We are a research group that looks for faults in live sewers by sound, and we build our own robots for these trials. We need a six-wheeled, tethered pipe inspection crawler to carry our sensors.

1. Quantity: ten a year. Parts should cost under €9,000 each, with no more than €3,000 of tooling in total.
2. It works in round pipes of 300 to 450 mm bore. The bore is known before each run.
3. It carries six microphones, evenly spaced on a 126 mm circle round a 32 mm loudspeaker with at least 20 cm³ of closed air behind it. An 8 mm camera with a light and a 38 mm lidar scanner go with them.
4. The microphone circle stays within 15 mm of the pipe's axis in the smallest and the largest pipe, and always faces straight ahead.
5. Speed is at least 10 m/min. It hauls 50 N of tether drag along level, wet pipe and steers both ways.
6. For the manhole: at most 500 mm long without the tether's plug, and at most 16 kg.
7. People will grab it by the sensors. Their height must hold against 150 N up or down.
8. The tether supplies 48 V and 115 W. Its plug has an M24 x 1.5 nut. Recovery pulls up to 1000 N, at up to 20 degrees above or below level.
9. Sealed to IP68, at 0 to 40 °C, in sewage. Its main rooms hold 1 bar of air.
10. Our dock has two curved 30 mm tubes, one along each side, which the crawler must hold on to and slide along.
11. The sensors come off without opening the main electronics.
12. We have a university workshop with printers, lathes, mills and a welding bay. Local firms do casting, sheet work, laser cutting, grinding, hardening, gears, rubber and plastic moulding, anodising and circuit boards.

# The design

**What the pipe asks**

The tyres do not stand on the bottom of a round pipe but about 50 mm out on its wall. Seen from the plane under the wheels, the pipe's axis is therefore at √(150² − 52²) = 141 mm in the 300 pipe and √(225² − 50²) = 219 mm in the 450. The sensors must rise by nearly 80 mm and stay level.

The loads are 50 N of drag, 150 N on the sensors and 1000 N on the tether. I work with a mass of 12 kg, or 118 N.

**One motor a side**

A motor for each wheel looks simple. But a 26 mm gearmotor of 30 W is 101 mm long with its encoder. Three in line need 303 mm a side, and the hull's bay is 229 mm long. So one motor lies along each side and a 16:32 bevel pair turns its drive on to the rear axle. Module 1 gears of 50 teeth, three on axles and two idlers between them, join the wheels at 100 mm pitch. Chains would need tensioners inside a sealed hull.

- Speed: 6000 / 75 / 2 = 40 rpm on 90 mm wheels, which is 11.3 m/min.
- Pull: 2 × 3.5 N m / 0.045 m = 156 N at the rated torque. Grip gives out first, since 50 N needs a friction of 50 / 118 = 0.42.
- Turning: four end wheels scrub sideways, 4 × 0.6 × 20 N × 0.1 m = 4.8 N m. Over a track of about 0.1 m that takes 2.2 N m a side. It is also 48 N a side, more than the 0.6 × 59 N = 35 N that its tyres can grip, so the wheels must spin a little to turn.
- Teeth: if one wheel takes the 6 N m peak, the tooth force is 6 / 0.025 = 240 N, or about 120 MPa on a 5 mm face. I use 42CrMo4. The bevel pinion bears more, 3.1 / 0.0068 = 460 N or about 320 MPa, and is case-hardened; its maker's rating is to be checked.

The current limit allows 3.1 N m at a gearbox rated for 4.5. An Oldham disc joins it to the pinion, which runs in its own two bearings, so the gearbox carries torque only.

Grip decides the hull's material. Aluminium would be lighter, but weight low down is useful here and sewage is corrosive. Hull, side covers, axles and hubs are stainless steel 316.

**Wheels that hide their bearings**

Each hub is hollow and reaches back over its axle boss. This puts the tyre's load close to the outer of two 6901 bearings. A double-lip pressure seal runs on a hardened 420 sleeve, because the lip would soon groove plain 316. It is changed from outside. The tyres taper outward to suit the pipe wall.

**Keeping the microphones level**

One plain arm would tip the head by the full 23 degrees of its travel. An arm and two flat links, all 214 mm between pivots, form a parallelogram that keeps it level. From 22 to 45 degrees the ring's axis goes from 147 to 218 mm.

A motor could drive this, but the bore is known beforehand, so another sealed drive would only add cost. The lift is set by hand. A 230 N gas strut has a lever of 16 mm with the arm low and 20 mm with it high, and so gives 3.6 to 4.7 N m towards the weight.

An M8 nut then clamps the arm to a slotted quadrant, 50 mm from the pivot. With 10 N m on the nut the clamp force is about 6 kN. Two faces at a friction of 0.15 hold 6 kN × 2 × 0.15 × 0.05 m = 90 N m. The need is 150 N × 0.198 m = 30 N m. Heels on the arm are the end stops, so the stud never is.

The same 150 N at the ring's face, 150 mm ahead of the head's pivot, loads the links. With the arm low they lie 25 mm from the arm's line, so each takes 150 × 150 / 25 / 2 = 450 N. A 4 × 13.5 mm steel link buckles at about 3 kN.

**Where the computer goes**

The computer is 56 mm wide and the hull's bay 54, already filled by two motors. A separate box would add length and leads. Instead the lift's arm is itself the electronics box, 176 × 82 × 82 mm. A post in its lid draws off the computer's 8 W. The hull keeps the 48 to 24 V converter and the drive board.

**The listening head**

The 126 mm microphone circle sets a ring 144 mm across. The loudspeaker sits in the middle, in front of a closed 24 cm³ chamber that is sealed from the pressurised board room. The camera is 26 mm above the ring's axis and the lamp below it. The lidar leans 30 degrees forward above the ring, under a clear acrylic cap. The housings are aluminium 6061-T6, black anodised, because every gram here must be lifted.

**A tether that can be pulled**

The plug's nut screws on a steel socket, so the pull bypasses the electrical insert. Two 6 mm pivots let the socket swing 25 degrees each way. Each takes 500 N 3.9 mm from its cheek, about 93 MPa in bending. Four M4 screws hold the yoke; with the pull at 20 degrees the worst takes about 380 N, or 43 MPa.

**Holding on to the dock**

A rigid hoop could not follow the lift. Each side gets a wire rope from deck to arm, strung with 17 steel beads that roll on the dock's tube. Its end fittings are short, so that the beads clear the wall of the smallest pipe.

**Air inside**

At 1 bar the belly cover is pushed off with 57 × 232 × 0.1 = 1.3 kN, shared by 14 M3 screws. The arm's lid has only four M4 screws for up to 77 × 171 × 0.1 = 1.3 kN: 38 MPa each, where even soft A4 yields at 210. O-rings of 1.5 mm cord lie in grooves 1.15 mm deep, which squeezes them 23 %.

**Ten a year**

Castings would need patterns and still need all their seats machined. So blocks and plates are milled, round pieces turned, and links and cheek plates laser cut with reamed eyes. One side cover serves left and right. Motors, bevels, bearings, strut and connectors are bought. Tyres are the exception: sixty a year justify one mould, in which they are cured on to their hubs.

**Leads, assembly and service**

Axles, bearings and gears are built into the side covers on the bench. The motors go up into the hull, the side covers follow, and shims set the bevels' backlash through the open belly. The arm is shut and leak tested before it comes down on its block. Its lower lead ends in a sealed penetrator in the hull's roof. Its upper lead ends in a push-pull plug behind the head. The belly is closed once all the hull's leads are plugged in; head, links, loops and wheels follow.

**Check against the brief**

- Quantity: suits the processes. Cost: not costed, so €9,000 for parts and €3,000 for tooling stay open until firms have quoted; the hand-set lift, stock bevels, shared side cover and single mould serve it.
- Pipes of 300 to 450: fits by the sums, but with so little room at 300 that it is to be tried there. With the arm low, 169 mm of beaded rope spans 75 mm and bulges to about 146 mm from the middle, where the wall is at 150. End fittings 9 mm longer would put the beads at 155 mm. The open cap of the lidar's hanging connector is below it, as on top it would stand about 9 mm beyond the crown. Even so the connector reaches up to about 290 mm, with the crown at 141 + 150 = 291 mm. For a 300 pipe a hook-and-loop strap, which isn't in the model yet and must be added, therefore goes round the connector and the head's neck and draws the connector's front end 10 mm down. Its highest point is then at about 284 mm, 7 mm below the crown.
- Sensors: met; 24 cm³ behind the loudspeaker.
- On the axis within 15 mm: met, 6 mm high at 300 and 1 mm low at 450; always level.
- Speed: met, 11.3 m/min. Drag: to be tested, as slime may give less than 0.42; ballast up to 16 kg would lower the need to 0.32. Steering: the torque suffices, but the wheels must slip to turn; to be tested with the drag on. If it won't turn, the end wheels' tyres must be ground slightly smaller, to unload them; that needs no second mould.
- Length: met, 433 mm with the arm low. Mass: 12 kg estimated; the pieces may add up to nearly 14. To be weighed.
- 150 N on the sensors: met. The lock holds it, 30 of 90 N m. At the links' upper ends, with the arm low, each link bends its 6 mm screw in the head with 450 N × 8.9 mm, about 190 MPa, which is close to the yield of plain 316. These two screws are therefore of strain-hardened 316 with a yield of 600 MPa, three times that stress, at a slightly higher price.
- Tether: met for 48 V, thread, angle and pull, as plain 316 yields at about 205 MPa. The 115 W is not shown: the 24 V side takes up to 24 × 4.4 = 106 W, so the converter must be at least 92 % efficient, or the motors' current limit must come down.
- IP68 and 1 bar: hull, arm and sensor housing have fill valves and covers strong enough; the rooms of the microphones and the lidar are sealed but not filled. Leak test to be done. Temperature: to be tested. Sewage: not met yet, as the pivot block is drawn in bare aluminium on a stainless hull and would corrode; it must be anodised.
- Dock: with the arm high about 33 mm is free between ring and beads for the 30 mm tube; docking to be tested.
- Sensors off with the electronics shut: met. Taking the arm off does mean opening the belly.

The trade-offs are mine: the height cannot change during a run, the camera cannot pan, and the crawler has no brake. Shorted motors only slow it, and with the power cut nothing but friction in motors and gearing holds it.

design.py (build123d, millimetres) builds the pieces and their assembly, and ends with product, the parts list, where each made piece names the folder of its shop programs. Its other words: bodies: what moves as one, the first standing still; joins: how the copies of a body hold; joints: a tree, each at 0 in the pose drawn; stops: copies that meet at the end of a range; loops: pins that close a linkage; couples: gears, screws, belts and cables; rolls: how it runs on the floor; cables: drawn only; order: each copy with the way it comes from, and how far; show: about six seconds of the product at work; along: threaded on before the wire is fixed; yearly: how many are made in a year; spec: the ratings, loads, sizes and flows of such a product; drives: what moves each axis; tolerances: datums, sizes and fits that matter, by piece. Part 1 of 5:

FILE: design.py
"""Patrol: a six-wheeled, tethered sewer crawler with an acoustic head on a hand-set parallel lift."""

import functools
import math

from build123d import *


# x is the robot's left, y runs to its tail, z is up.
SIDES = (1, -1)
UP, DOWN, FORE, AFT = (0, 0, 1), (0, 0, -1), (0, -1, 0), (0, 1, 0)
CUT = Mode.SUBTRACT

# Screws, by thread: pitch, clearance hole (ISO 273), cap head and hexagon key (ISO 4762)
PITCH = {2: 0.4, 2.5: 0.45, 3: 0.5, 4: 0.7, 5: 0.8, 6: 1.0, 8: 1.25}
CLEAR = {2: 2.4, 2.5: 2.9, 3: 3.4, 4: 4.5, 5: 5.5}
CAP_HEAD = {2: 3.8, 2.5: 4.5, 3: 5.5, 4: 7}
HEX_KEY = {2: 1.5, 2.5: 2, 3: 2.5, 4: 3}
SUNK_HEAD = 2.24  # ISO 10642 head, in thread diameters
FINE_D, FINE_PITCH = 8, 1.0  # M8 x 1 of the pivot screws
ARM_GLAND_D, LEAD_SOCKET_D = 10, 12  # M10 x 1 where a lift lead leaves the arm, M12 x 1 at its other end
CORD, GROOVE_W, GROOVE_DEEP = 1.5, 2, 1.15  # O-rings are squeezed 23 %
SEAL_OUT = 1.6  # from a mouth to the middle of its O-ring
FEED_D, FEED_L, FEED_BORE, SMALL_FEED_D, SMALL_FEED_L = 8, 8, 4, 4, 3  # potted cable feed-throughs
BOARD_T = 1.6
AXLE_THREAD, PULLER_THREAD, TERMINAL_THREAD = (5, 11.5), (3, 5), (6, 7.5)  # in the ends of turned pieces: size, depth
TIGHT, SLIP = 0.02, 0.03  # a dowel's hole is reamed so much under size where it stays, and over size where it locates
DOWEL_D, DOWEL_L, DOWEL_PROUD = 3, 8, 3  # ISO 2338
LEAD_IN = 0.4  # the chamfer at the mouth of a fitted hole
EDGE_BREAK = 0.3  # on edges that a hand meets

# Wheels
WHEEL_D, WHEEL_W, WHEEL_X = 90, 21, 44
AXLE_Z, AXLE_PITCH = WHEEL_D / 2, 100
AXLES = (-AXLE_PITCH, 0, AXLE_PITCH)
LUGS, TREAD_DEEP, TYRE_EDGE, TYRE_SHOULDER, TYRE_WALL_R = 30, 2.5, 1.3, 8.5, 32
HUB_R, HUB_FLANGE_R, HUB_FLANGE_T, HUB_RECESS_R = 28, 33, 3, 24
HUB_SEAT, HUB_DISH, HUB_TOP = 15.8, 22.5, 24.5  # from the wheel's inner face
HUB_CONE_R, HUB_CROWN_R, HUB_DISH_R = 19, 14.5, 11
WASHER_R, WASHER_T, WASHER_FLOOR = 9, 4, 1.5
PIPS, PIP_R, PIP_D, PIP_DEEP = 3, 38, 4.5, 0.4  # the mould's pins mark the tyre's inner wall

# Hull, about the middle axle
HULL_X, HULL_Z, HULL_NOSE, HULL_TAIL, HULL_CORNER = 36, 31, -133, 147, 9
CRADLE_X, CRADLE_BACK, CRADLE_FLOOR, CRADLE_R, CRADLE_EDGE = 26, -103, -8.5, 5.5, 1.5
BAY_X, BAY_FRONT, BAY_REAR, BAY_ROOF, BAY_R = 27, -92, 137, 18, 8.5
HATCH_FRONT, HATCH_REAR = -70, 40
COVER_T, COVER_EDGE, COVER_BOSS_R = 5, 2.5, 16
COVER_SCREW_Z = 21.5
COVER_SCREWS = [(y, z) for y in range(-125, 126, AXLE_PITCH // 2) for z in (COVER_SCREW_Z, -COVER_SCREW_Z)]
RIM_X = 32.5  # the rows of deck and belly screws
REBATE_X, REBATE_DEEP = HULL_X - 0.3, 0.8  # deck and belly clear the side covers' edges
STRIP_ROW = (-70.5, -20.5, 29.5)
BELLY_T, BELLY_X, BELLY_PAD = 5, 37, 4
BELLY_SCREWS = [(s * RIM_X, y) for s in SIDES for y in (*STRIP_ROW, 79.5, 129.5)] + [(s * 20, y) for s in SIDES for y in (-98.5, 143)]
DECK_T, DECK_X, DECK_FRONT, DECK_REAR = 5, 37, -82, 68
DECK_TOP = HULL_Z + DECK_T
STRIP_T, STRIP_OUT, STRIP_IN, STRIP_FRONT, STRIP_REAR = 4, -36.6, -18, -78, 35
NOSE_PLATE_W, NOSE_PLATE_H, NOSE_PLATE_T, NOSE_PLATE_Z, NOSE_SCREW_X = 34, 33, 2.5, 8.5, 12

# Drive train, all of it
MODULE, TEETH, GEAR_W, BACKLASH = 1, 50, 5, 0.1
IDLERS = (-AXLE_PITCH / 2, AXLE_PITCH / 2)
GEAR_ROOM_R, GEAR_ROOM_X, GEAR_X, GEAR_HUB_D = 26.7, 30, 30.5, 15.5
IDLER_PIN_D, IDLER_FOOT_D, IDLER_PIN_L, IDLER_BUSH_D, IDLER_W = 6, 5, 12, 8, 5.8
IDLER_SEAT_D, IDLER_SEAT_DEEP, IDLER_SLOT_W, IDLER_SLOT_L = IDLER_PIN_D + 0.05, 3.5, IDLER_PIN_D + 0.06, 10  # a side cover's hole for the rear pin, and its slot for the front one
AXLE_D, COLLAR_D, KEY_W, KEY_L, KEY_DEEP, HUB_KEYWAY = 12, 15, 4, 6, 2.5, 7.8  # DIN 6885 key
BEARING_D, BEARING_W, BEARING_X = 24, 6, 38.5  # 6901
SEAT_D, SEAT_BAND = AXLE_D + 0.005, 0.004  # k5 under the inner rings
GEAR_SHIM, BEARING_SHIM = 0.5, 0.3  # picked at assembly: one sets the bevel pair's backlash, the other takes up the bearings' end float
COLLAR_X = BEARING_X + 2 * BEARING_W
SEAT_END, GEAR_L = COLLAR_X + BEARING_SHIM, BEARING_X - GEAR_SHIM - GEAR_X
SEAL_D, SEAL_W, SEAL_RIB_D, BOSS_END = 26, 6, 19, 58.1
TRACK_D, TRACK_PAST, TRACK_CONE, TRACK_LIP = 17, 0.8, 0.8, 1.5  # the hardened sleeve that a seal runs on: it reaches past both lips, and the hub clamps its own lip
TRACK_X, COLLAR_END = BOSS_END - SEAL_W - TRACK_PAST, WHEEL_X + HUB_SEAT - TRACK_LIP
TRACK_L = COLLAR_END + TRACK_LIP - TRACK_X
JOURNAL_D, JOURNAL_BUSH_D, WEB_X, WEB_R = 8, 10, 6, 8  # the drive axles' inner ends run in a web of the hull
AXLE_END, CLIP_T, CLIP_GROOVE_D, CLIP_LAND = 66.3, 1, 11.5, 1.2  # DIN 471
BORE_CLIP_T, BORE_CLIP_D = 1.2, 25.2  # DIN 472
PINION_TEETH, CROWN_TEETH, BEVEL_FACE = 16, 32, 5.5
PINION_SHOULDER, PINION_BACK = 17.5, 31.5  # from the apex of the pair
PINION_HUB_D, PINION_BEARING_D, PINION_BEARING_W = 12, 21, 5  # 6801, which takes the thrust
PINION_SEAT_D = PINION_HUB_D + 0.01  # m5
PINION_SPACER, TAIL_BEARING_D, TAIL_BEARING_W = 4.5, 18, 4  # 6701, which floats in its bore
MOTOR_X, MOTOR_D, MOTOR_L, MOTOR_FACE, MOTOR_SHAFT_D, MOTOR_PCD = 13.3, 26, 93, 60, 6, 21
MOTOR_PILOT_D, MOTOR_PILOT_L, MOTOR_ENCODER_L = 12, 2, 8
OLDHAM_D, OLDHAM_T, OLDHAM_GROOVE, OLDHAM_TONGUE = 11, 6, 4, (8, 3.5)  # the disc between gearbox and pinion; its groove's depth, its tongue's length and height
OLDHAM_W, OLDHAM_PLAY, OLDHAM_FLOAT, OLDHAM_END = 4, 0.1, 0.4, 0.2  # across the driving flats, and the play across, along and at the end of each
OLDHAM_ROOT, OLDHAM_MOUTH = 0.5, 0.3  # the radius at the foot of each flank, and the chamfer of the pinion's slot that clears it
OLDHAM_Z = AXLES[2] - PINION_BACK - OLDHAM_END - OLDHAM_T - MOTOR_FACE  # from the gearbox's face
CROWN_X = 18.5
MOUNT_T, MOUNT_X, MOUNT_UNDER = 4, 26.5, 16.5
MOUNT_SCREWS, MOUNT_DOWELS = [(s * 23, y) for s in SIDES for y in (-14, 13)], [(s * 17, -14.5) for s in SIDES]  # about the motors' middle, y down
CARRIER_BACK, CARRIER_FLANGE, CARRIER_SCREWS, CARRIER_DOWELS = AXLES[2] - PINION_SHOULDER, 5, (74.5, 86.5), [(s * 11, 76.5) for s in SIDES]
GEARBOX_RATIO, WHEEL_RPM = 75, 40
DRIVE_BOARD, DRIVE_BOARD_Y, DRIVE_HOLES = (48, 124), 6, [(x, y) for x in (20, -20) for y in (58, -34)]
CONVERTER, CONVERTER_Y, CONVERTER_HOLE_X = (44, 30, 11), -74.5, 17.5
PENETRATOR_L, PENETRATOR_FLANGE, PENETRATOR_FLATS, PENETRATOR_TOP = 21, (20, 3), 17, 10  # the hull lead's way in, under the arm's pivot

# Tether swivel, about its pivot
SWIVEL_Y, SWIVEL_Z, SWIVEL_RANGE = 170, 2, 25
YOKE_X, YOKE_GAP, YOKE_Z, YOKE_BASE, YOKE_END, YOKE_CORNER = 23, 13.1, 19, 6, 13, 8
YOKE_SCREWS = [(x, z) for x in (7.5, -7.5) for z in (13.5, -13.5)]
YOKE_DOWEL_X, FORK_LEAD_IN = 18, 1
SOCKET_D, SOCKET_FLAT, SOCKET_END, SOCKET_BORE, SOCKET_SEAT = 27, 12.4, 35.5, 10, 18
COUPLING_D, COUPLING_PITCH, COUPLING_FROM, COUPLING_RELIEF, COUPLING_NUT_D = 24, 1.5, 25, 2.5, 34  # M24 x 1.5 for the nut of the tether's plug, and that nut's room
SOCKET_FLOOR, POTTED_L, BELL_D, BELL_FROM = 16, 8, 18, -4.5  # the insert's seat, its potted tail, and the bell mouth that its lead bends in
SOCKET_NOSE = round((SWIVEL_Y - HULL_TAIL - YOKE_BASE - SOCKET_D / 2 * math.sin(math.radians(SWIVEL_RANGE))) / math.cos(math.radians(SWIVEL_RANGE)) - 0.1, 1)
SLEEVE_D, SLEEVE_FROM, SLEEVE_TO = 42, 19, 36
SLEEVE_GROOVE_W, SLEEVE_GROOVE_DEEP = 2, 0.4  # the sleeve snaps into it

# Lift: a parallelogram whose bars lie 2 degrees over the line of their pivots
PIVOT_Y, PIVOT_Z, LIFT_L, LIFT_ANGLE, LIFT_RANGE, BAR_SKEW = 121, 92, 214, 45, 23, 2
LINK_DY, LINK_DZ = -42.5, -10
TIP = (LIFT_L * math.cos(math.radians(BAR_SKEW)), -LIFT_L * math.sin(math.radians(BAR_SKEW)))
LINK_X, LINK_T, LINK_W, LINK_EYE_R = 26.9, 4, 13.5, 5.6
PIN_D, BUSH_D, RUN = 6, 8, 0.04  # pivots, their bushes and their running play
LINK_PIN_TOP, LINK_PIN_HOLLOW, PIVOT_SCREW_TOP, PIVOT_SCREW_KEY, PIVOT_RELIEF, SOCKET_DEEP = 5.5, 7, 1.5, 4, 1.5, 3
LINK_PIN_GRIP, E_CLIP_D, E_CLIP_T = 7.3, 4, 0.7  # DIN 6799
SHOULDER_L, SHOULDER_THREAD_L, SHOULDER_SEAT = 20, 9.5, 8  # ISO 7379, and how deep its shoulder sits in the head block
TRUNNION_D, TRUNNION_SEAT_D, TRUNNION_BUSH_L = 8, 10, 8
# Pivot block, about the arm's pivot
BLOCK_X, BLOCK_FRONT, BLOCK_REAR, BLOCK_TOP, BLOCK_EAVES, BLOCK_RIDGE_X = 31, -35, 26, 16, 8, 20
BLOCK_FOOT = AXLE_Z + HULL_Z - PIVOT_Z
BLOCK_NOSE = ((-22, BLOCK_TOP), (-31, 9), (BLOCK_FRONT, 3))  # the two facets of its front slope
BLOCK_SLOT, BLOCK_WELL_REAR, BLOCK_STEP_X, BLOCK_STEP_Z = 13.1, 17, 26, -4.5
BLOCK_SCREWS = [(s * x, y, z) for x, y, z in ((18, -29, -6), (24, 20, 7)) for s in SIDES]
BLOCK_DOWELS = [(s * 19, 8) for s in SIDES]
LOZENGE_AT, LOZENGE_T, LOZENGE_SUNK, LOZENGE_R, LOZENGE_TIP_R, LOZENGE_SCREW, LOZENGE_HOLE = (3, -1.5), 2.5, 3, 11.3, 4.8, 11.5, 6
CHEEK_T, CHEEK_TOP, CHEEK_REAR, CHEEK_SCREWS = 3, 8, 33.5, ((12.5, 3.5), (22, -1.7))  # from the link's pivot
CHEEK_DOWELS = ((11.5, -2.8), (29.5, -2.8))  # they take the link's thrust
VALVE_AT, VALVE_SEAT_D, VALVE_SUNK, AIR_X = (-19.5, 1.5), 10, 1, 18.5
# The lift's stops: lowered, the arm's front heel lies on the block's top; raised, its rear heel on the block's rear wall
FRONT_HEEL, REAR_HEEL = (-15, -23.5), (15.5, 24)
# The height lock, on the right: an M8 nut clamps the arm to a slotted quadrant, above the tyre
LOCK_R, LOCK_ANGLE, LOCK_D, LOCK_STUD_L, LOCK_THREAD_L = 50, 56, 8, 30, 10  # the angle is from the arm's length
LOCK_SEAT_X, LOCK_COLLAR, LOCK_WASHER = 38.5, (8.4, 16, 3), (8.4, 16, 1.6)
QUADRANT_T, QUADRANT_FOOT_T, QUADRANT_SLOT_W, QUADRANT_OVERRUN = 5, 8, 8.6, 1
QUADRANT_FRONT, QUADRANT_R, QUADRANT_BRIDGE, QUADRANT_SCREW_R = -10, 10, (-6, 31), 6.5  # its plate leans forward from a bridge behind the pivot
QUADRANT_SCREW, QUADRANT_DOWEL_AT, QUADRANT_DOWEL_D, QUADRANT_DOWEL_L, QUADRANT_DOWEL_IN = 12.5, (-19.5, 3), 5, 12, 7
QUADRANT_X = LOCK_SEAT_X + LOCK_COLLAR[2]
STRUT_FOOT, STRUT_HEAD, STRUT_PIN_D, STRUT_EYE_W = (-21, -5), (136, 6), 5, 8
STRUT_D, STRUT_NECK, STRUT_BODY, STRUT_ROD_D, STRUT_FOOT_PIN_L = 15, 16, 72, 6, 45

# Arm, about its pivot: y runs up the arm, z through the lid
BOX_X, BOX_REAR, BOX_FRONT, BOX_CORNER, BOX_WALL = 41, 9, 185, 20, 5
BOX_UNDER, BOX_FLOOR, BOX_SEAM, BOX_TOP, BOX_BEVEL = 12, 20, 58, 94, 8
LID_FLANGE, LID_ROOF, LID_FRONT_WALL, SCALLOP_R, SCALLOP_X, SCALLOP_IN = 3, 3, 8, 11, 32, 12
LID_SCREWS = [(s * 30, y) for s in SIDES for y in (BOX_REAR + 13, BOX_FRONT - 13)]
LID_DOWELS = [(36, y) for y in (BOX_REAR + 18.5, BOX_FRONT - 18.5)]
NOSE_AT, NOSE_R, TONGUE_X, TONGUE_R, TAIL_X, TAIL_R, FORK_GAP = (189, 4.5), 16.5, 13, 8.5, 12, 10.5, 5.2
RAIL_IN, RAIL_OUT, RAIL_FROM, RAIL_TO = 13, 18, 46, 150
ARM_FEEDS = (24, 166)
GLAND_Z, PORT_Z, PORT_D, PORT_FLANGE, PORT_SCREW = 42, 75, 22, 31, 12
STACK_Y, STACK_HOLES, STACK_SPACERS = 88, [(x, y) for x in (24.5, -24.5) for y in (29, -29)], (5, 18)
HEAT_POST, HEAT_POST_Y, COMPUTER_TOP = 20, STACK_Y - 2, 12
POWER_BOARD, IMU_AT, DIGITISER_AT, UNIT_SCREW_X, SONAR_AT, SONAR_D = (64, 88), (-12, 147), (19, 147), 11, (144, 40), 16

# Head block, about the head's pivot
HEAD_FRONT, HEAD_BACK, HEAD_LOW_BACK, HEAD_TOP, HEAD_BOTTOM = -48, -11, -15, 9, -50
HEAD_X, HEAD_WAIST_X, HEAD_LOW_X, HEAD_GAP, HEAD_WAIST = 24, 20, 23, 14.1, (-21, -9)
HEAD_BROW, HEAD_BROW_Z = 1.5, -6  # the front face steps back above the neck
HEAD_ROOM_X, HEAD_ROOM_Y, HEAD_ROOM_Z = 10, (-38, -23), -43
LEAD_SOCKET_Z, LEAD_SOCKET_L, LEAD_PLUG_D, LEAD_PLUG_IN, LEAD_PLUG_OUT = -30, 14, 13, 6, 32  # the head lead's plug stands free behind the block, between the links
HEAD_COVER, HEAD_COVER_Y, HEAD_COVER_SCREW, HEAD_COVER_SEAT, HEAD_COVER_NOTCH = (41, 29, 4), -28.5, 16.5, 3, 3
PLUG_AT, PLUG_L, PLUG_RELIEF, PLUG_RING, PLUG_SEAT_D = (-38, -39), 7, 1.5, 5, 8.2
PLUG_HEAD_D, PLUG_HEAD_T, PLUG_WELL_D = 10, 1.6, 11
PLUG_X = HEAD_LOW_X - PLUG_HEAD_T
NECK_Z, NECK_D, NECK_L, NECK_BORE, NECK_SPIGOT, NECK_PCD, NECK_RING = -25, 38, 24, 12, 15, 22, 29

# Sensor head, about the middle of the ring's face: z points ahead, y up
RING_D, RING_T, RING_BORE, INSERT_D, INSERT_T = 144, 20, 82, 140, 8
INSERT_PCD, INSERT_FLAT, TROUGH, TROUGH_DEEP = 90, (47.5, 59), (62, 65), 2.5
MIC_R, MIC_ROOM, MIC_ROOM_DEEP, MIC_SCREW_R, MICS = 63, (55.5, 66.5), 13, 60.5, 6
MEMBRANE_D, MEMBRANE_T, MEMBRANE_RING, INSERT_DOWEL = 6, 0.3, 3, (0, -52.6)
INSERT_RING, INSERT_RIM_RING, BACK_RING = 96, 137.5, 57.5  # O-ring bores as they lie
RING_LEAD_IN = (0.6, 1.8)  # 18 degrees, for the insert's outer O-ring
FLANGE_D, FLANGE_T, FLANGE_PCD, HOUSING_FRONT = 108, 4, 101, -14
STEP_D, STEP_Z = (93, 78, 51), (-46, -69, -78)
WELL_D, WELL_FLOOR, BULKHEAD, ROOM_D, BACK_T, BACK_PCD, BACK_FLOOR = 70, -35, -50, 60, 5, 69, -69.5
PLATE_X, PLATE_T, PLATE_SEAT = 21, 10, 6
PLATE_SCREWS = [(s * x, y) for x, y in ((10.5, 22.5), (17, -19)) for s in SIDES]
CAMERA_Y, CAMERA_D, BEZEL_D, PLATE_RING = 26, 8, 14, 10
SPEAKER_W, SPEAKER_T, SPEAKER_SCREW, SPEAKER_ROOM_D = 32, 2.5, 13, 24
LAMP_Y, LAMP_ARC_R, LAMP_HALF_ANGLE, LAMP_W, LAMP_WINDOW_T, LAMP_FLOOR = -27, 45, 13, 11, 2, 6.5
PLATE_WAYS = ((CAMERA_Y, CAMERA_D), (LAMP_Y + 1, 6))
# The loudspeaker's back chamber holds 24 cm3 and is sealed from the pressurised board room; the plate's flange is its lid
CHAMBER_X, CHAMBER_Y, CHAMBER_R, CHAMBER_STEP, CHAMBER_BAND, CHAMBER_WAY_X = 30.5, (-13.7, 15.9), 12, -43, 9.5, 26
CHAMBER_FLOOR, PLATE_FLANGE, PLATE_HOLLOW = BULKHEAD + SMALL_FEED_L, 5, 3
HEAD_BOARD_D, HEAD_BOARD_PCD, HEAD_BOARD_GAP = 46, 37, 3
PORT_BLOCK, PORT_BLOCK_TOP, PORT_BLOCK_SCREW, PORT_AT = (26, 16), 68, (9, 65), (57.5, -10)
PORT_NECK, PORT_SPIGOT, PORT_CAP_BORE = (10, 2.6), (14.3, 6.5), 14  # the cap grips the spigot
MIC_WAY_Y, MIC_WAY_D, MIC_PLUG_ROOM, MIC_INLET_Z = 61, 9, (10.8, 2), -54.5
BRACKET_X, BRACKET_TOP, BRACKET_T, BRACKET_LEG, BRACKET_SHELF, BRACKET_SCREW_R, BRACKET_EAR_X = 36.5, 68, 8, 27, 24, 43, 33.2

# Lidar housing, about the middle of its lid's top
LIDAR_TILT, LIDAR_BACK, LIDAR_UP = 30, 46, 102.5
LIDAR_X, LIDAR_Y, LIDAR_LID_T, LIDAR_EAR, LIDAR_EAR_R, LIDAR_EAR_DEEP = 30, 25, 3.5, (32, 21.5), 3.5, 15
LIDAR_ROOM, LIDAR_FLOOR, LIDAR_GLAND, LIDAR_FOOT_T, LIDAR_SCREW = (25.5, 20.5), -23, (-21, LIDAR_Y, -11), 6, 15
DOME_D, DOME_H, DOME_WALL, DOME_SEAT = 43, 13, 2, 1.5
INLINE_AT, INLINE_DIP, INLINE_L = (-26.5, 98), 13, 95  # from the head's pivot

# Docking loops
LOOP_Y, LUG_X, LUG_Z, LUG_LEAN, LUG_T, LUG_HALF, LUG_FOOT_X, LUG_FOOT_T, LUG_SCREW = -50, 38.5, 47.5, 8, 3, 25, 28, 2.5, 20.5
LOOP_BUSH_D = 12
LOOP_PIN_D, LOOP_PIN_L, LOOP_BODY_D, LOOP_BODY_L, CLIP_AT, CLIP_WIRE = 10, 12.5, 12, 10, -4.5, 2  # short, as the beads must clear the wall of a 300 pipe
LOOP_FLANGE_T, LOOP_FLANGE_L, LOOP_PCD, LOOP_HOLES = 3, 6.5, 24, (90, 180, 45, -45)
TERMINAL_L, TERMINAL_STUD, ROPE_D, BEAD_D, BEAD_BORE, BEAD_SOCKET, BEAD_MOUTH = 22, 6, 2.5, 12.8, 4, 2.7, -2.6
LOOP_HEADINGS = (35, 52, 60, 65, 69, 73, 77, 82, 88, 94, 100, 107, 116, 128, 143, 160)  # from bead to bead
BEADS = len(LOOP_HEADINGS) + 1
CLIP_TURNS = (65, -25)

# Where each lead plugs in, on its board
DRIVE_PLUGS = {"supply": (-16.5, -55.5), "tether": (-8, 62), "arm": (7.5, 62), "left motor": (12, -46), "right motor": (-12, -46)}
POWER_PLUGS = {"hull": (0, -39.5), "computer": (-14, -44), "signals": (19, -44), "head": (-5.5, 44), "lidar": (-23, 44), "video": (10.5, 44), "sonar": (21, 44)}
HEAD_PLUGS = {"arm supply": (-6.3, 0), "arm signals": (5.6, 0), "camera": (0, 21.5), "lamp": (0, -21.5), "speaker": (-21.5, 0), "microphones": (21.5, 0)}
MIC_PLUG, MIC_TAP_ANGLE, LAMP_PADS = (0, MIC_WAY_Y), 101, (0, LAMP_Y + 1)


# ---------------------------------------------------------------- sketches and features


def polar(r, angle):
    return (r * math.cos(math.radians(angle)), r * math.sin(math.radians(angle)))


def circle_of(pcd, count, start=0):
    return [polar(pcd / 2, start + 360 * k / count) for k in range(count)]


def on(point, way):
    """The place at a point whose z looks along way."""
    return Plane(point, z_dir=way).location


def belt_line(circles, grow=0.0):
    """The closed line, anticlockwise, that is tangent to circles (u, v, radius); a negative radius is a hollow."""
    circles = [(Vector(u, v), r + grow) for u, v, r in circles]
    runs = []
    for (a, ra), (b, rb) in zip(circles, circles[1:] + circles[:1]):
        turn = math.atan2((b - a).Y, (b - a).X) + math.asin((ra - rb) / (b - a).length)
        out = Vector(math.sin(turn), -math.cos(turn))
        runs.append((a + out * ra, b + out * rb, Vector(-out.Y, out.X)))
    edges = []
    for (start, end, way), (following, _, _) in zip(runs, runs[1:] + runs[:1]):
        edges.append(Edge.make_line(start, end))
        if (following - end).length > 1e-6:
            edges.append(Edge.make_tangent_arc(end, way, following))
    return Wire(edges)


def belt(circles, grow=0.0):
    return Face(belt_line(circles, grow))


def corners(u0, u1, v0, v1, r):
    """The four corner circles of a rounded rectangle."""
    return [(u0 + r, v0 + r, r), (u1 - r, v0 + r, r), (u1 - r, v1 - r, r), (u0 + r, v1 - r, r)]


def outline(*points):
    """A polygon through (u, v) or, with a rounded corner, (u, v, radius)."""
    face = Face(Wire.make_polygon([p[:2] for p in points]))
    for u, v, r in (p for p in points if len(p) == 3):
        face = face.fillet_2d(r, [face.vertices().sort_by_distance((u, v, 0))[0]])
    return face


def box(u0, u1, v0, v1):
    return outline((u0, v0), (u1, v0), (u1, v1), (u0, v1))


def disc(d, u=0.0, v=0.0):
    return Face(Wire.make_circle(d / 2, Plane((u, v, 0))))


def hexagon(flats):
    return outline(*circle_of(flats / math.cos(math.radians(30)), 6))


def arc_slot(u, v, r, start, end, width):
    """A slot along an arc about (u, v)."""
    at = lambda radius, angle: Vector(u, v) + Vector(*polar(radius, angle))
    tip = lambda angle, way: at(r, angle) + Vector(*polar(width / 2, angle + 90 * way))
    inner, outer, middle = r - width / 2, r + width / 2, (start + end) / 2
    return Face(Wire([Edge.make_three_point_arc(at(outer, start), at(outer, middle), at(outer, end)), Edge.make_three_point_arc(at(outer, end), tip(end, 1), at(inner, end)),
                      Edge.make_three_point_arc(at(inner, end), at(inner, middle), at(inner, start)), Edge.make_three_point_arc(at(inner, start), tip(start, -1), at(outer, start))]))


PLAN, SIDE, END = Plane.XY, Plane.YZ, Plane((0, 0, 0), x_dir=(1, 0, 0), z_dir=(0, -1, 0))  # (x, y) along z; (y, z) along x; (x, z) along -y


def slab(plane, sketch, start, end, mode=Mode.ADD):
    """Extrudes a sketch between two distances from its plane."""
    extrude(plane.offset(start) * sketch, amount=end - start, dir=plane.z_dir, mode=mode)


def turned(*points, mode=Mode.ADD):
    """Revolves a section of (radius, z) corners about z."""
    revolve(Plane.XZ * outline(*points), Axis.Z, mode=mode)


def rims(body, *spots):
    """The round edges of a turned body at these (radius, z)."""
    return [edge for edge in body.edges().filter_by(GeomType.CIRCLE) if any(math.dist((edge.radius, edge.arc_center.Z), spot) < 0.01 for spot in spots)]


def bevel_along(start, end, radius, way, mode=CUT):
    """What a 90 degree chamfer mill takes, its point going from start to end and its shank along way."""
    place, length = Plane(start, x_dir=Vector(end) - Vector(start), z_dir=way), (Vector(end) - Vector(start)).length
    slab(Plane(start, x_dir=place.y_dir, z_dir=place.x_dir), outline((0, 0), (radius, radius), (-radius, radius)), 0, length, mode)
    with Locations(place, place.shift_origin(end)):
        Cone(0, radius, radius, align=(Align.CENTER, Align.CENTER, Align.MIN), mode=mode)


def drilled(points, way, d, depth):
    """Holes from points on a face that looks along way."""
    with Locations(*[on(p, way) for p in points]):
        Cylinder(d / 2, depth, align=(Align.CENTER, Align.CENTER, Align.MAX), mode=CUT)


def tapped(points, way, d, depth):
    """Blind threads, drilled on for the tap's lead."""
    drilled(points, way, d, depth)
    drilled(points, way, d - PITCH[d], depth + 2.5 * PITCH[d])


def lead_in(points, way, d, size=LEAD_IN):
    with Locations(*[on(p, way) for p in points]):
        Cone(d / 2, d / 2 + size, size, align=(Align.CENTER, Align.CENTER, Align.MAX), mode=CUT)


def fitted(points, way, d, depth):
    """Holes for a pin, bush, bearing or seal."""
    drilled(points, way, d, depth)
    lead_in(points, way, d)


def fitted_across(x, y, z, d):
    """A fitted hole from x to -x, led in from both ends."""
    fitted([(x, y, z)], (1, 0, 0), d, 2 * x)
    lead_in([(-x, y, z)], (-1, 0, 0), d)


def dowel_seats(points, way):
    fitted(points, way, DOWEL_D - TIGHT, DOWEL_L - DOWEL_PROUD + 1)


def dowel_holes(points, way):
    fitted(points, way, DOWEL_D + SLIP, DOWEL_PROUD + 1)


def countersunk(points, way, d, depth):
    drilled(points, way, CLEAR[d], depth)
    with Locations(*[on(p, way) for p in points]):
        Cone(d / 2, SUNK_HEAD * d / 2, (SUNK_HEAD - 1) * d / 2, align=(Align.CENTER, Align.CENTER, Align.MAX), mode=CUT)


def seal_groove(circles, face, way, grow=0.0):
    """An O-ring's groove along a belt line, in the face at z that looks up (1) or down (-1)."""
    slab(PLAN, belt(circles, grow + GROOVE_W / 2) - belt(circles, grow - GROOVE_W / 2), face, face - way * GROOVE_DEEP, CUT)


def rebates(face, way):
    """Steps a lid's face at z back where it laps over the side covers."""
    for s in SIDES:
        slab(PLAN, box(*sorted((s * REBATE_X, s * (HULL_X + COVER_T))), HULL_NOSE, HULL_TAIL), face, face - way * REBATE_DEEP, CUT)


def ring_groove(bore, u=0.0, v=0.0):
    return disc(bore + CORD + GROOVE_W, u, v) - disc(bore + CORD - GROOVE_W, u, v)


def at_z(spots, z):
    return [(u, v, z) for u, v, *_ in spots]


def spur_outline(teeth):
    """Involute teeth of 20 degrees, the first on +x."""
    pitch_r = MODULE * teeth / 2
    base_r = pitch_r * math.cos(math.radians(20))
    involute = lambda r: math.degrees(math.tan(math.acos(base_r / r)) - math.acos(base_r / r))
    half = lambda r: math.degrees((math.pi * MODULE / 2 - BACKLASH) / 2 / pitch_r) + involute(pitch_r) - involute(r)
    radii = (pitch_r - 1.25 * MODULE, pitch_r, pitch_r + MODULE)
    edges = []
    for k in range(teeth):
        middle, following = 360 * k / teeth, 360 * (k + 1) / teeth
        rising, falling = [polar(r, middle - half(r)) for r in radii], [polar(r, middle + half(r)) for r in radii[::-1]]
        edges += [Edge.make_three_point_arc(*rising), Edge.make_line(rising[2], falling[0]), Edge.make_three_point_arc(*falling), Edge.make_line(falling[2], polar(radii[0], following - half(radii[0])))]
    return Face(Wire(edges))


def keyed_bore(start, end):
    slab(PLAN, disc(AXLE_D) + box(0, HUB_KEYWAY, -KEY_W / 2, KEY_W / 2), start, end, CUT)


# Lines that a seal and its groove share
BAY = corners(-BAY_X, BAY_X, BAY_FRONT, BAY_REAR, BAY_R)
HATCH = corners(-BAY_X, BAY_X, HATCH_FRONT, HATCH_REAR, BAY_R)
GEAR_ROW = sorted(AXLES + IDLERS)
GEAR_SEAL_R, GEAR_SEAL_DIP = 28.6, (22.7, -5)
GEAR_SEAL = [(way * z, y, r) for way in (1, -1) for a, b in zip(GEAR_ROW[::way], GEAR_ROW[::way][1:]) for y, z, r in ((a, 0, GEAR_SEAL_R), ((a + b) / 2, *GEAR_SEAL_DIP))]
HEAD_ROOM = corners(-HEAD_ROOM_X, HEAD_ROOM_X, *HEAD_ROOM_Y, 5.5)
CHAMBER = corners(-CHAMBER_X, CHAMBER_X, *CHAMBER_Y, CHAMBER_R)
LIDAR_SEAL = corners(-LIDAR_ROOM[0], LIDAR_ROOM[0], -LIDAR_ROOM[1], LIDAR_ROOM[1], 4.5)


def box_room(front_wall):
    """The inside of arm or lid, which dodges the four corner screws."""
    r, hollow = 6.5, SCALLOP_R + BOX_WALL
    side = BOX_X - BOX_WALL - r
    quarter = lambda wall: [(side, 34.5, r), (SCALLOP_X, SCALLOP_IN, -hollow), (9.3, wall + r, r)]  # x, in from the end, radius
    right = [(x, BOX_REAR + y, r) for x, y, r in quarter(BOX_WALL)[::-1]] + [(x, BOX_FRONT - y, r) for x, y, r in quarter(front_wall)]
    return right + [(-x, y, r) for x, y, r in right[::-1]]


BOX_ROOM, LID_ROOM = box_room(BOX_WALL), box_room(LID_FRONT_WALL)


# ---------------------------------------------------------------- chassis

HULL_SIDE = corners(HULL_NOSE, HULL_TAIL, -HULL_Z, HULL_Z, HULL_CORNER)
HULL_SIDE[1:3] = [(HULL_TAIL, -HULL_Z, 0), (HULL_TAIL, HULL_Z, 0)]
LIP_BEVEL = (*((s * (CRADLE_X - CRADLE_R), HULL_NOSE - 0.5, CRADLE_FLOOR - 2.5) for s in SIDES), 2.5)
DECK_SCREWS = [(s * RIM_X, y) for s in SIDES for y in (*STRIP_ROW, LOOP_Y + LUG_SCREW)]
MOTOR_SCREWS = circle_of(MOTOR_PCD, 4, 45)
HULL_DOWELS = ((at_z(CARRIER_DOWELS, BAY_ROOF), DOWN), ([(x, PIVOT_Y + y, HULL_Z) for x, y in BLOCK_DOWELS], UP), ([(s * YOKE_DOWEL_X, HULL_TAIL, SWIVEL_Z) for s in SIDES], AFT))


def make_hull():
    with BuildPart() as hull:
        slab(SIDE, belt(HULL_SIDE), -HULL_X, HULL_X)
        cradle = corners(-CRADLE_X, CRADLE_X, HULL_NOSE - 20, CRADLE_BACK, CRADLE_R)
        slab(PLAN, belt(cradle), CRADLE_FLOOR, HULL_Z, CUT)
        loft([PLAN.offset(HULL_Z - CRADLE_EDGE) * belt(cradle), PLAN.offset(HULL_Z) * belt(cradle, CRADLE_EDGE)], ruled=True, mode=CUT)
        for s in SIDES:
            slab(PLAN, outline((s * CRADLE_X, HULL_NOSE), (s * (CRADLE_X + CRADLE_EDGE), HULL_NOSE), (s * CRADLE_X, HULL_NOSE + CRADLE_EDGE)), CRADLE_FLOOR, HULL_Z, CUT)
        bevel_along(*LIP_BEVEL, UP)
        # Motor bay with the drive axles' web, service hatch and a gear room each side
        slab(PLAN, belt(BAY), -HULL_Z, BAY_ROOF, CUT)
        slab(PLAN, belt(HATCH), BAY_ROOF, HULL_Z, CUT)
        slab(PLAN, box(-WEB_X, WEB_X, AXLES[2] - WEB_R, AXLES[2] + WEB_R), -WEB_R, BAY_ROOF)
        fitted([(WEB_X, AXLES[2], 0)], (1, 0, 0), JOURNAL_BUSH_D, 2 * WEB_X)
        for s in SIDES:
            out = (s, 0, 0)
            drilled([(s * HULL_X, y, 0) for y in GEAR_ROW], out, 2 * GEAR_ROOM_R, HULL_X - GEAR_ROOM_X)
            drilled([(s * GEAR_ROOM_X, y, 0) for y in AXLES[:2]], out, 21, 2.1)
            drilled([(s * GEAR_ROOM_X, AXLES[2], 0)], out, 35, GEAR_ROOM_X - BAY_X)
            fitted([(s * GEAR_ROOM_X, y, 0) for y in IDLERS], out, IDLER_FOOT_D - TIGHT, GEAR_ROOM_X - BAY_X)
            tapped([(s * HULL_X, y, z) for y, z in COVER_SCREWS], out, 3, 6)
        tapped(at_z(DECK_SCREWS, HULL_Z), UP, 3, 8)
        tapped(at_z(BELLY_SCREWS, -HULL_Z), DOWN, 3, 6)
        tapped([(x, PIVOT_Y + y, HULL_Z) for x, y, _ in BLOCK_SCREWS], UP, 4, 8)
        tapped([(0, y, BAY_ROOF) for y in CARRIER_SCREWS], DOWN, 4, 8.2)
        tapped([(x, HULL_TAIL, SWIVEL_Z + z) for x, z in YOKE_SCREWS], AFT, 4, 6)
        tapped([(s * NOSE_SCREW_X, CRADLE_BACK, NOSE_PLATE_Z) for s in SIDES], FORE, 3, 6.5)
        for points, way in HULL_DOWELS:
            dowel_seats(points, way)
        fitted([(0, PIVOT_Y, HULL_Z)], UP, LEAD_SOCKET_D + 0.2, HULL_Z - BAY_ROOF)
        drilled([(AIR_X, PIVOT_Y + VALVE_AT[0], HULL_Z)], UP, 2, HULL_Z - BAY_ROOF)
        drilled([(0, HULL_TAIL, SWIVEL_Z)], AFT, 8, HULL_TAIL - BAY_REAR)
    return hull.part


def make_side_cover():
    """Carries one side's three axles; z points outward from its inner face. It serves left and right."""
    at = lambda x: x - HULL_X
    with BuildPart() as cover:
        slab(PLAN, belt(corners(-HULL_Z, HULL_Z, HULL_NOSE, HULL_TAIL, HULL_CORNER)), 0, COVER_T)
        chamfer(cover.edges().group_by(Axis.Z)[-1], COVER_EDGE)
        # Axle bosses with their bearing and seal seats
        with Locations(*[(0, y) for y in AXLES]):
            Cylinder(COVER_BOSS_R, at(BOSS_END), align=(Align.CENTER, Align.CENTER, Align.MIN))
        mouths = [(0, y, 0) for y in AXLES]
        fitted(mouths, DOWN, BEARING_D, at(SEAT_END))
        drilled(mouths, DOWN, SEAL_RIB_D, at(BOSS_END))
        fitted(at_z(mouths, at(BOSS_END)), UP, SEAL_D, SEAL_W)
        drilled(at_z(mouths, at(BEARING_X)), UP, BORE_CLIP_D, BORE_CLIP_T + 0.1)
        # The rear idler's pin locates the cover; the front one clocks it in a slot, whose flanks take the tooth forces
        fitted([(0, IDLERS[1], 0)], DOWN, IDLER_SEAT_D, IDLER_SEAT_DEEP)
        slot = [(0, IDLERS[0] + s * (IDLER_SLOT_L - IDLER_SLOT_W) / 2, IDLER_SLOT_W / 2) for s in SIDES]
        slab(PLAN, belt(slot), 0, IDLER_SEAT_DEEP, CUT)
        loft([belt(slot, LEAD_IN), PLAN.offset(LEAD_IN) * belt(slot)], ruled=True, mode=CUT)
        seal_groove(GEAR_SEAL, 0, -1)
        countersunk([(z, y, COVER_T) for y, z in COVER_SCREWS], UP, 3, COVER_T)
    return cover.part


def make_deck():
    with BuildPart() as deck:
        slab(PLAN, belt(corners(-DECK_X, DECK_X, DECK_FRONT, DECK_REAR, 4)), 0, DECK_T)
        chamfer(deck.edges().group_by(Axis.Z)[-1], 0.8)
        slab(PLAN, belt(corners(-24, 24, DECK_FRONT + 5, -56, 3.5)), DECK_T - 2, DECK_T, CUT)
        slab(PLAN, belt(corners(-15, 15, -51, DECK_REAR - 5, 3.5)), DECK_T - 0.8, DECK_T, CUT)
        slab(PLAN, belt(corners(18.5, 26.5, -16, DECK_REAR - 5, 3.5)), DECK_T - 2, DECK_T, CUT)
        for s in SIDES:
            seat = sorted((s * (LUG_FOOT_X - 0.2), s * (DECK_X + 10)))
            slab(PLAN, belt(corners(*seat, LOOP_Y - LUG_HALF - 0.2, LOOP_Y + LUG_HALF + 0.2, 3.2)), DECK_T - LUG_FOOT_T, DECK_T, CUT)
        rebates(0, -1)
        seal_groove(HATCH, 0, -1, SEAL_OUT)
        drilled(at_z(DECK_SCREWS, DECK_T), UP, CLEAR[3], DECK_T)
        countersunk([(RIM_X, y, DECK_T) for y in STRIP_ROW[1:]], UP, 3, DECK_T)
    return deck.part


def make_deck_strip():
    with BuildPart() as strip:
        relief = -24.5  # room for the loop's clip
        slab(PLAN, outline((STRIP_OUT, STRIP_FRONT, 1), (STRIP_IN - 5, STRIP_FRONT), (STRIP_IN, STRIP_FRONT + 5), (STRIP_IN, STRIP_REAR, 2), (STRIP_OUT, STRIP_REAR, 2),
                           (STRIP_OUT, LOOP_Y + 16), (relief, LOOP_Y + 12, 3.5), (relief, LOOP_Y - 12, 3.5), (STRIP_OUT, LOOP_Y - 16)), 0, STRIP_T)
        drilled([(-RIM_X, y, STRIP_T) for y in STRIP_ROW], UP, CLEAR[3], STRIP_T)
    return strip.part


def make_belly_cover():
    with BuildPart() as belly:
        slab(PLAN, belt(corners(-BELLY_X, BELLY_X, CRADLE_BACK, HULL_TAIL, 5)), -BELLY_T, 0)
        # Pads for the converter and the drive board
        slab(PLAN, belt(corners(-CONVERTER[0] / 2, CONVERTER[0] / 2, CONVERTER_Y - CONVERTER[1] / 2, CONVERTER_Y + CONVERTER[1] / 2, 3)), 0, BELLY_PAD)
        posts = [(x, DRIVE_BOARD_Y + y) for x, y in DRIVE_HOLES]
        for post in posts:
            slab(PLAN, disc(7, *post), 0, BELLY_PAD)
        tapped(at_z(posts + [(s * CONVERTER_HOLE_X, CONVERTER_Y) for s in SIDES], BELLY_PAD), UP, 3, 6.3)
        rebates(0, 1)
        seal_groove(BAY, 0, 1, SEAL_OUT)
        countersunk(at_z(BELLY_SCREWS, -BELLY_T), DOWN, 3, BELLY_T)
    return belly.part


def make_nose_plate():
    with BuildPart() as plate:
        slab(PLAN, belt(corners(-NOSE_PLATE_W / 2, NOSE_PLATE_W / 2, -NOSE_PLATE_H / 2, NOSE_PLATE_H / 2, 2)), 0, NOSE_PLATE_T)
        countersunk([(s * NOSE_SCREW_X, 0, NOSE_PLATE_T) for s in SIDES], UP, 3, NOSE_PLATE_T)
    return plate.part


def mount_outline(top):
    return outline((-MOUNT_X, -top), (MOUNT_X, -top), (MOUNT_X, MOUNT_UNDER, 3), (-MOUNT_X, MOUNT_UNDER, 3))


def make_motor_mount():
    """. z points from the motors' faces to the tail, y down."""
    with BuildPart() as mount:
        slab(PLAN, mount_outline(BAY_ROOF - 0.3), 0, MOUNT_T)
        fitted([(s * MOTOR_X, 0, 0) for s in SIDES], DOWN, MOTOR_PILOT_D, MOUNT_T)
        countersunk([(s * MOTOR_X + u, v, MOUNT_T) for s in SIDES for u, v in MOTOR_SCREWS], UP, 3, MOUNT_T)
        drilled(at_z(MOUNT_SCREWS, MOUNT_T), UP, CLEAR[3], MOUNT_T)
        dowel_holes(at_z(MOUNT_DOWELS, MOUNT_T), UP)
    return mount.part


def make_bevel_carrier():
    """Holds each pinion in two bearings of its own, and is dowelled to the hull's roof. Drawn like the motor mount."""
    back, roof = CARRIER_BACK - MOTOR_FACE, lambda x, y: (x, -BAY_ROOF, y - MOTOR_FACE)
    seats = [(s * MOTOR_X, 0, back) for s in SIDES]
    with BuildPart() as carrier:
        slab(PLAN, mount_outline(BAY_ROOF), MOUNT_T, back)
        slab(PLAN, box(-8, 8, -BAY_ROOF, CARRIER_FLANGE - BAY_ROOF), back, CARRIER_SCREWS[1] + 4.5 - MOTOR_FACE)
        fitted(seats, UP, PINION_BEARING_D - TIGHT, PINION_BEARING_W)
        fitted(at_z(seats, back - PINION_BEARING_W), UP, TAIL_BEARING_D, back - PINION_BEARING_W - MOUNT_T)
        tapped(at_z(MOUNT_SCREWS, MOUNT_T), DOWN, 3, 7)
        dowel_seats(at_z(MOUNT_DOWELS, MOUNT_T), DOWN)
        drilled([roof(0, y) for y in CARRIER_SCREWS], FORE, CLEAR[4], BAY_ROOF + MOUNT_UNDER)
        dowel_holes([roof(*spot) for spot in CARRIER_DOWELS], FORE)
    return carrier.part


def oldham_tongue(across=0.0, along=0.0):
    """The outline of the coupling's tongue or, with play, of its slot in the pinion."""
    r = (OLDHAM_W + across) / 2
    return belt([(0, s * (OLDHAM_TONGUE[0] / 2 + along - r), r) for s in SIDES])


def make_coupling_disc():
    """An Oldham disc: it slides on the gearbox shaft's flats one way and in the pinion the other, so it passes on torque alone.."""
    half = (OLDHAM_W + OLDHAM_PLAY) / 2
    with BuildPart() as coupling:
        slab(PLAN, disc(OLDHAM_D), 0, OLDHAM_T)
        slab(PLAN, oldham_tongue(), OLDHAM_T, OLDHAM_T + OLDHAM_TONGUE[1])
        chamfer(coupling.edges().group_by(Axis.Z)[-1], LEAD_IN)
        fillet(coupling.faces().filter_by(Plane.XY).sort_by(Axis.Z)[1].inner_wires().edges(), OLDHAM_ROOT)
        slab(SIDE, outline((-half, 0), (half, 0), (half, OLDHAM_GROOVE, OLDHAM_ROOT), (-half, OLDHAM_GROOVE, OLDHAM_ROOT)), -OLDHAM_D, OLDHAM_D, CUT)
    return coupling.part


def axle_start(clip_face):
    return clip_face - CLIP_T - 0.1 - CLIP_LAND


def axle(clip_face, stock, journal=False):
    """A stub axle whose circlip bears at clip_face."""
    r, groove, start = AXLE_D / 2, CLIP_GROOVE_D / 2, axle_start(clip_face)
    slip, seat, collar, pin = r - 0.01, SEAT_D / 2 + stock, COLLAR_D / 2 + stock, (JOURNAL_D - RUN) / 2 + stock
    inner_end = [(0, 0.5), ((JOURNAL_D - RUN) / 2 - 0.6, 0.5), (pin, 1.1 + stock), (pin, start)] if journal else [(0, start)]
    with BuildPart() as shaft:
        turned(*inner_end, (slip - 0.4, start), (slip, start + 0.4), (slip, start + CLIP_LAND), (groove, start + CLIP_LAND), (groove, clip_face), (slip, clip_face),
               (slip, BEARING_X - 0.5), (seat, BEARING_X), (seat, COLLAR_X), (collar, COLLAR_X), (collar, COLLAR_END - 0.8), (COLLAR_D / 2 - 0.4, COLLAR_END), (slip, COLLAR_END),
               (slip, AXLE_END - 0.4), (slip - 0.4, AXLE_END), (0, AXLE_END))
        for a, b in ((clip_face if journal else start - KEY_W, GEAR_X + KEY_L), (AXLE_END - KEY_L - 0.2, AXLE_END + KEY_W)):
            slab(SIDE, belt([(0, a, KEY_W / 2), (0, b, KEY_W / 2)]), r - KEY_DEEP, COLLAR_D, CUT)
        tapped([(0, 0, AXLE_END)], UP, *AXLE_THREAD)
    return shaft.part


def make_axle(stock=0.0):
    return axle(GEAR_X, stock)


def make_drive_axle(stock=0.0):
    return axle(CROWN_X, stock, journal=True)

def make_seal_sleeve(stock=0.0):
    """Hardened, plunge-ground and pressed on an axle's collar, up to its lip, with retaining compound."""
    r, bore, lip, floor = TRACK_D / 2 + stock, (COLLAR_D - TIGHT) / 2 - stock, AXLE_D / 2 + 0.1, TRACK_L - TRACK_LIP
    with BuildPart() as sleeve:
        turned((bore, 0), (r, 0), (r, TRACK_L - TRACK_CONE), (TRACK_D / 2 - 0.4, TRACK_L), (lip, TRACK_L), (lip, floor), (bore, floor))
    return sleeve.part


def make_axle_gear():
    with BuildPart() as gear:
        slab(PLAN, spur_outline(TEETH), 0, GEAR_W)
        slab(PLAN, disc(GEAR_HUB_D), 0, GEAR_L)
        keyed_bore(0, GEAR_L)
        lead_in([(0, 0, GEAR_L)], UP, AXLE_D)
    return gear.part


def make_idler():
    with BuildPart() as gear:
        slab(PLAN, spur_outline(TEETH), -GEAR_W / 2, GEAR_W / 2)
        slab(PLAN, disc(GEAR_HUB_D), -IDLER_W / 2, IDLER_W / 2)
        fitted([(0, 0, IDLER_W / 2)], UP, IDLER_BUSH_D, IDLER_W)
    return gear.part


def make_hub():
    with BuildPart() as hub:
        turned((AXLE_D / 2, HUB_SEAT + 0.4), (AXLE_D / 2 + 0.4, HUB_SEAT), (HUB_RECESS_R, HUB_SEAT), (HUB_RECESS_R, 0), (HUB_FLANGE_R, 0), (HUB_FLANGE_R, HUB_FLANGE_T), (HUB_R, HUB_FLANGE_T), (HUB_R, WHEEL_W),
               (HUB_CONE_R, WHEEL_W), (HUB_CROWN_R, HUB_TOP, 2), (HUB_DISH_R + 0.8, HUB_TOP), (HUB_DISH_R, HUB_TOP - 0.8), (HUB_DISH_R, HUB_DISH), (AXLE_D / 2, HUB_DISH))
        keyed_bore(0, HUB_TOP)
    return hub.part


def tread_block(plane, sketch, start, end):
    """One block of the tread on +x, cut to the tyre's crown."""
    crown = WHEEL_D / 2
    with BuildPart() as block:
        slab(plane, sketch, start, end)
        revolve(Plane.XZ.rotated((0, 0, -10)) * outline((crown - 4, 0.3), (crown - 1, 0.3), (crown, TYRE_EDGE), (crown, TYRE_SHOULDER, 14), (TYRE_WALL_R + 1.8, WHEEL_W - 0.5), (TYRE_WALL_R - 0.5, WHEEL_W - 0.5)), Axis.Z, 20, mode=Mode.INTERSECT)
    return block.part


def make_tyre():
    crown, root = WHEEL_D / 2, TYRE_WALL_R - 1
    floor = crown - TREAD_DEEP
    lug = tread_block(SIDE, outline((-3, -1), (3, -1), (2.7, 5), (0.3, 12.5), (-0.3, 12.5), (-2.7, 5)), root, crown + 1)
    # The ribs' flanks run along the axle, so that the mould draws off them
    rib = tread_block(PLAN, outline((root, -2.5), (crown - 6, -2.7), (crown, -0.2), (crown, 0.2), (crown - 6, 2.7), (root, 2.5)), 6.5, WHEEL_W + 1)
    with BuildPart() as tyre:
        turned((HUB_FLANGE_R, 0), (floor, 0), (floor, TYRE_SHOULDER - 0.5, 12), (TYRE_WALL_R, WHEEL_W), (HUB_R, WHEEL_W), (HUB_R, HUB_FLANGE_T), (HUB_FLANGE_R, HUB_FLANGE_T))
        drilled(at_z(circle_of(2 * PIP_R, PIPS, 30), 0), DOWN, PIP_D, PIP_DEEP)
        add([Rot(0, 0, 180 * (k + 0.5) / LUGS) * (rib if k % 2 else lug) for k in range(2 * LUGS)])
    return tyre.part


def make_wheel_washer():
    with BuildPart() as washer:
        turned((CLEAR[5] / 2, 0), (WASHER_R, 0), (WASHER_R, WASHER_T, 3), (5.3, WASHER_T), (5.3, WASHER_FLOOR), (CLEAR[5] / 2, WASHER_FLOOR))
    return washer.part


YOKE_BEVELS = {s: (*((s * (YOKE_GAP - 0.5), YOKE_END - FORK_LEAD_IN - 0.5, z) for z in (-YOKE_Z, YOKE_Z)), FORK_LEAD_IN + 0.5) for s in SIDES}


def make_tether_yoke():
    back = HULL_TAIL - SWIVEL_Y
    with BuildPart() as yoke:
        slab(SIDE, outline((back, -YOKE_Z), (YOKE_END - YOKE_CORNER, -YOKE_Z), (YOKE_END, YOKE_CORNER - YOKE_Z), (YOKE_END, YOKE_Z - YOKE_CORNER), (YOKE_END - YOKE_CORNER, YOKE_Z), (back, YOKE_Z)), -YOKE_X, YOKE_X)
        slab(PLAN, box(-YOKE_GAP, YOKE_GAP, back + YOKE_BASE, YOKE_END), -YOKE_Z, YOKE_Z, CUT)
        drilled([(YOKE_X, 0, 0)], (1, 0, 0), FINE_D, 2 * YOKE_X)
        countersunk([(x, back + YOKE_BASE, z) for x, z in YOKE_SCREWS], AFT, 4, YOKE_BASE)
        fitted([(0, back + YOKE_BASE, 0)], AFT, SOCKET_BORE, YOKE_BASE)
        dowel_holes([(s * YOKE_DOWEL_X, back, 0) for s in SIDES], FORE)
        for s in SIDES:
            bevel_along(*YOKE_BEVELS[s], AFT)
    return yoke.part


def make_tether_socket():
    """z points to the tail from the swivel's axis. The nut of the tether's plug screws on its end, so the pull never passes through the insert."""
    r, groove, land = SOCKET_D / 2, SOCKET_D / 2 - SLEEVE_GROOVE_DEEP, SLEEVE_FROM + SLEEVE_GROOVE_W
    crest, relief, runout = COUPLING_D / 2, COUPLING_D / 2 - 0.8 * COUPLING_PITCH, COUPLING_FROM + COUPLING_RELIEF
    with BuildPart() as socket:
        turned((SOCKET_BORE / 2, BELL_FROM), (BELL_D / 2, -SOCKET_NOSE), (r, -SOCKET_NOSE), (r, SLEEVE_FROM), (groove, SLEEVE_FROM), (groove, land), (r, land), (r, COUPLING_FROM - 1.5), (r - 0.6, COUPLING_FROM),
               (relief, COUPLING_FROM), (relief, runout), (crest, runout), (crest, SOCKET_END - 1), (crest - 1, SOCKET_END),
               (SOCKET_SEAT / 2 + LEAD_IN, SOCKET_END), (SOCKET_SEAT / 2, SOCKET_END - LEAD_IN), (SOCKET_SEAT / 2, SOCKET_FLOOR), (SOCKET_BORE / 2, SOCKET_FLOOR))
        for s in SIDES:
            slab(SIDE, box(-r, r, -SOCKET_NOSE, SLEEVE_FROM - 2), s * SOCKET_FLAT, s * r, CUT)
        fitted_across(SOCKET_FLAT, 0, 0, PIN_D)
    return socket.part


SLEEVE_LIP_END = SLEEVE_FROM + SLEEVE_GROOVE_W - 0.2


def make_tether_sleeve():
    r, bore = SLEEVE_D / 2, SOCKET_D / 2 + 0.03
    lip = bore - SLEEVE_GROOVE_DEEP
    with BuildPart() as sleeve:
        turned((lip, SLEEVE_FROM), (bore + 1.5, SLEEVE_FROM), (r, SLEEVE_FROM + 7), (r, SLEEVE_TO, 1.5), (COUPLING_NUT_D / 2, SLEEVE_TO), (COUPLING_NUT_D / 2, COUPLING_FROM),
               (bore, COUPLING_FROM), (bore, SLEEVE_LIP_END), (lip, SLEEVE_LIP_END))
    return sleeve.part


# ---------------------------------------------------------------- lift


BLOCK_BEVELS = {s: (*((s * (BLOCK_SLOT - 0.5), y, BLOCK_TOP - FORK_LEAD_IN - 0.5) for y in (BLOCK_FRONT + 10, 12)), FORK_LEAD_IN + 0.5) for s in SIDES}
BLOCK_CHEEK_DOWELS = {s: [(s * BLOCK_X, LINK_DY + y, LINK_DZ + z) for y, z in CHEEK_DOWELS] for s in SIDES}
LOZENGE_X = BLOCK_X - LOZENGE_SUNK
LOZENGE_SCREWS = [(LOZENGE_AT[0] + s * LOZENGE_SCREW, LOZENGE_AT[1]) for s in SIDES]
LOZENGE = [(*LOZENGE_SCREWS[0], LOZENGE_TIP_R), (*LOZENGE_AT, LOZENGE_R), (*LOZENGE_SCREWS[1], LOZENGE_TIP_R), (*LOZENGE_AT, LOZENGE_R)]
PENETRATOR_SEAT = (PENETRATOR_FLATS / 2 + 0.1, PENETRATOR_FLANGE[0] / 2 + 0.5)


def in_arm(y, z, lift=0):
    """A point about the pivot, as the arm sees it when it is lowered by so much."""
    return polar(math.hypot(y, z), math.degrees(math.atan2(z, -y)) - LIFT_ANGLE - BAR_SKEW + lift)
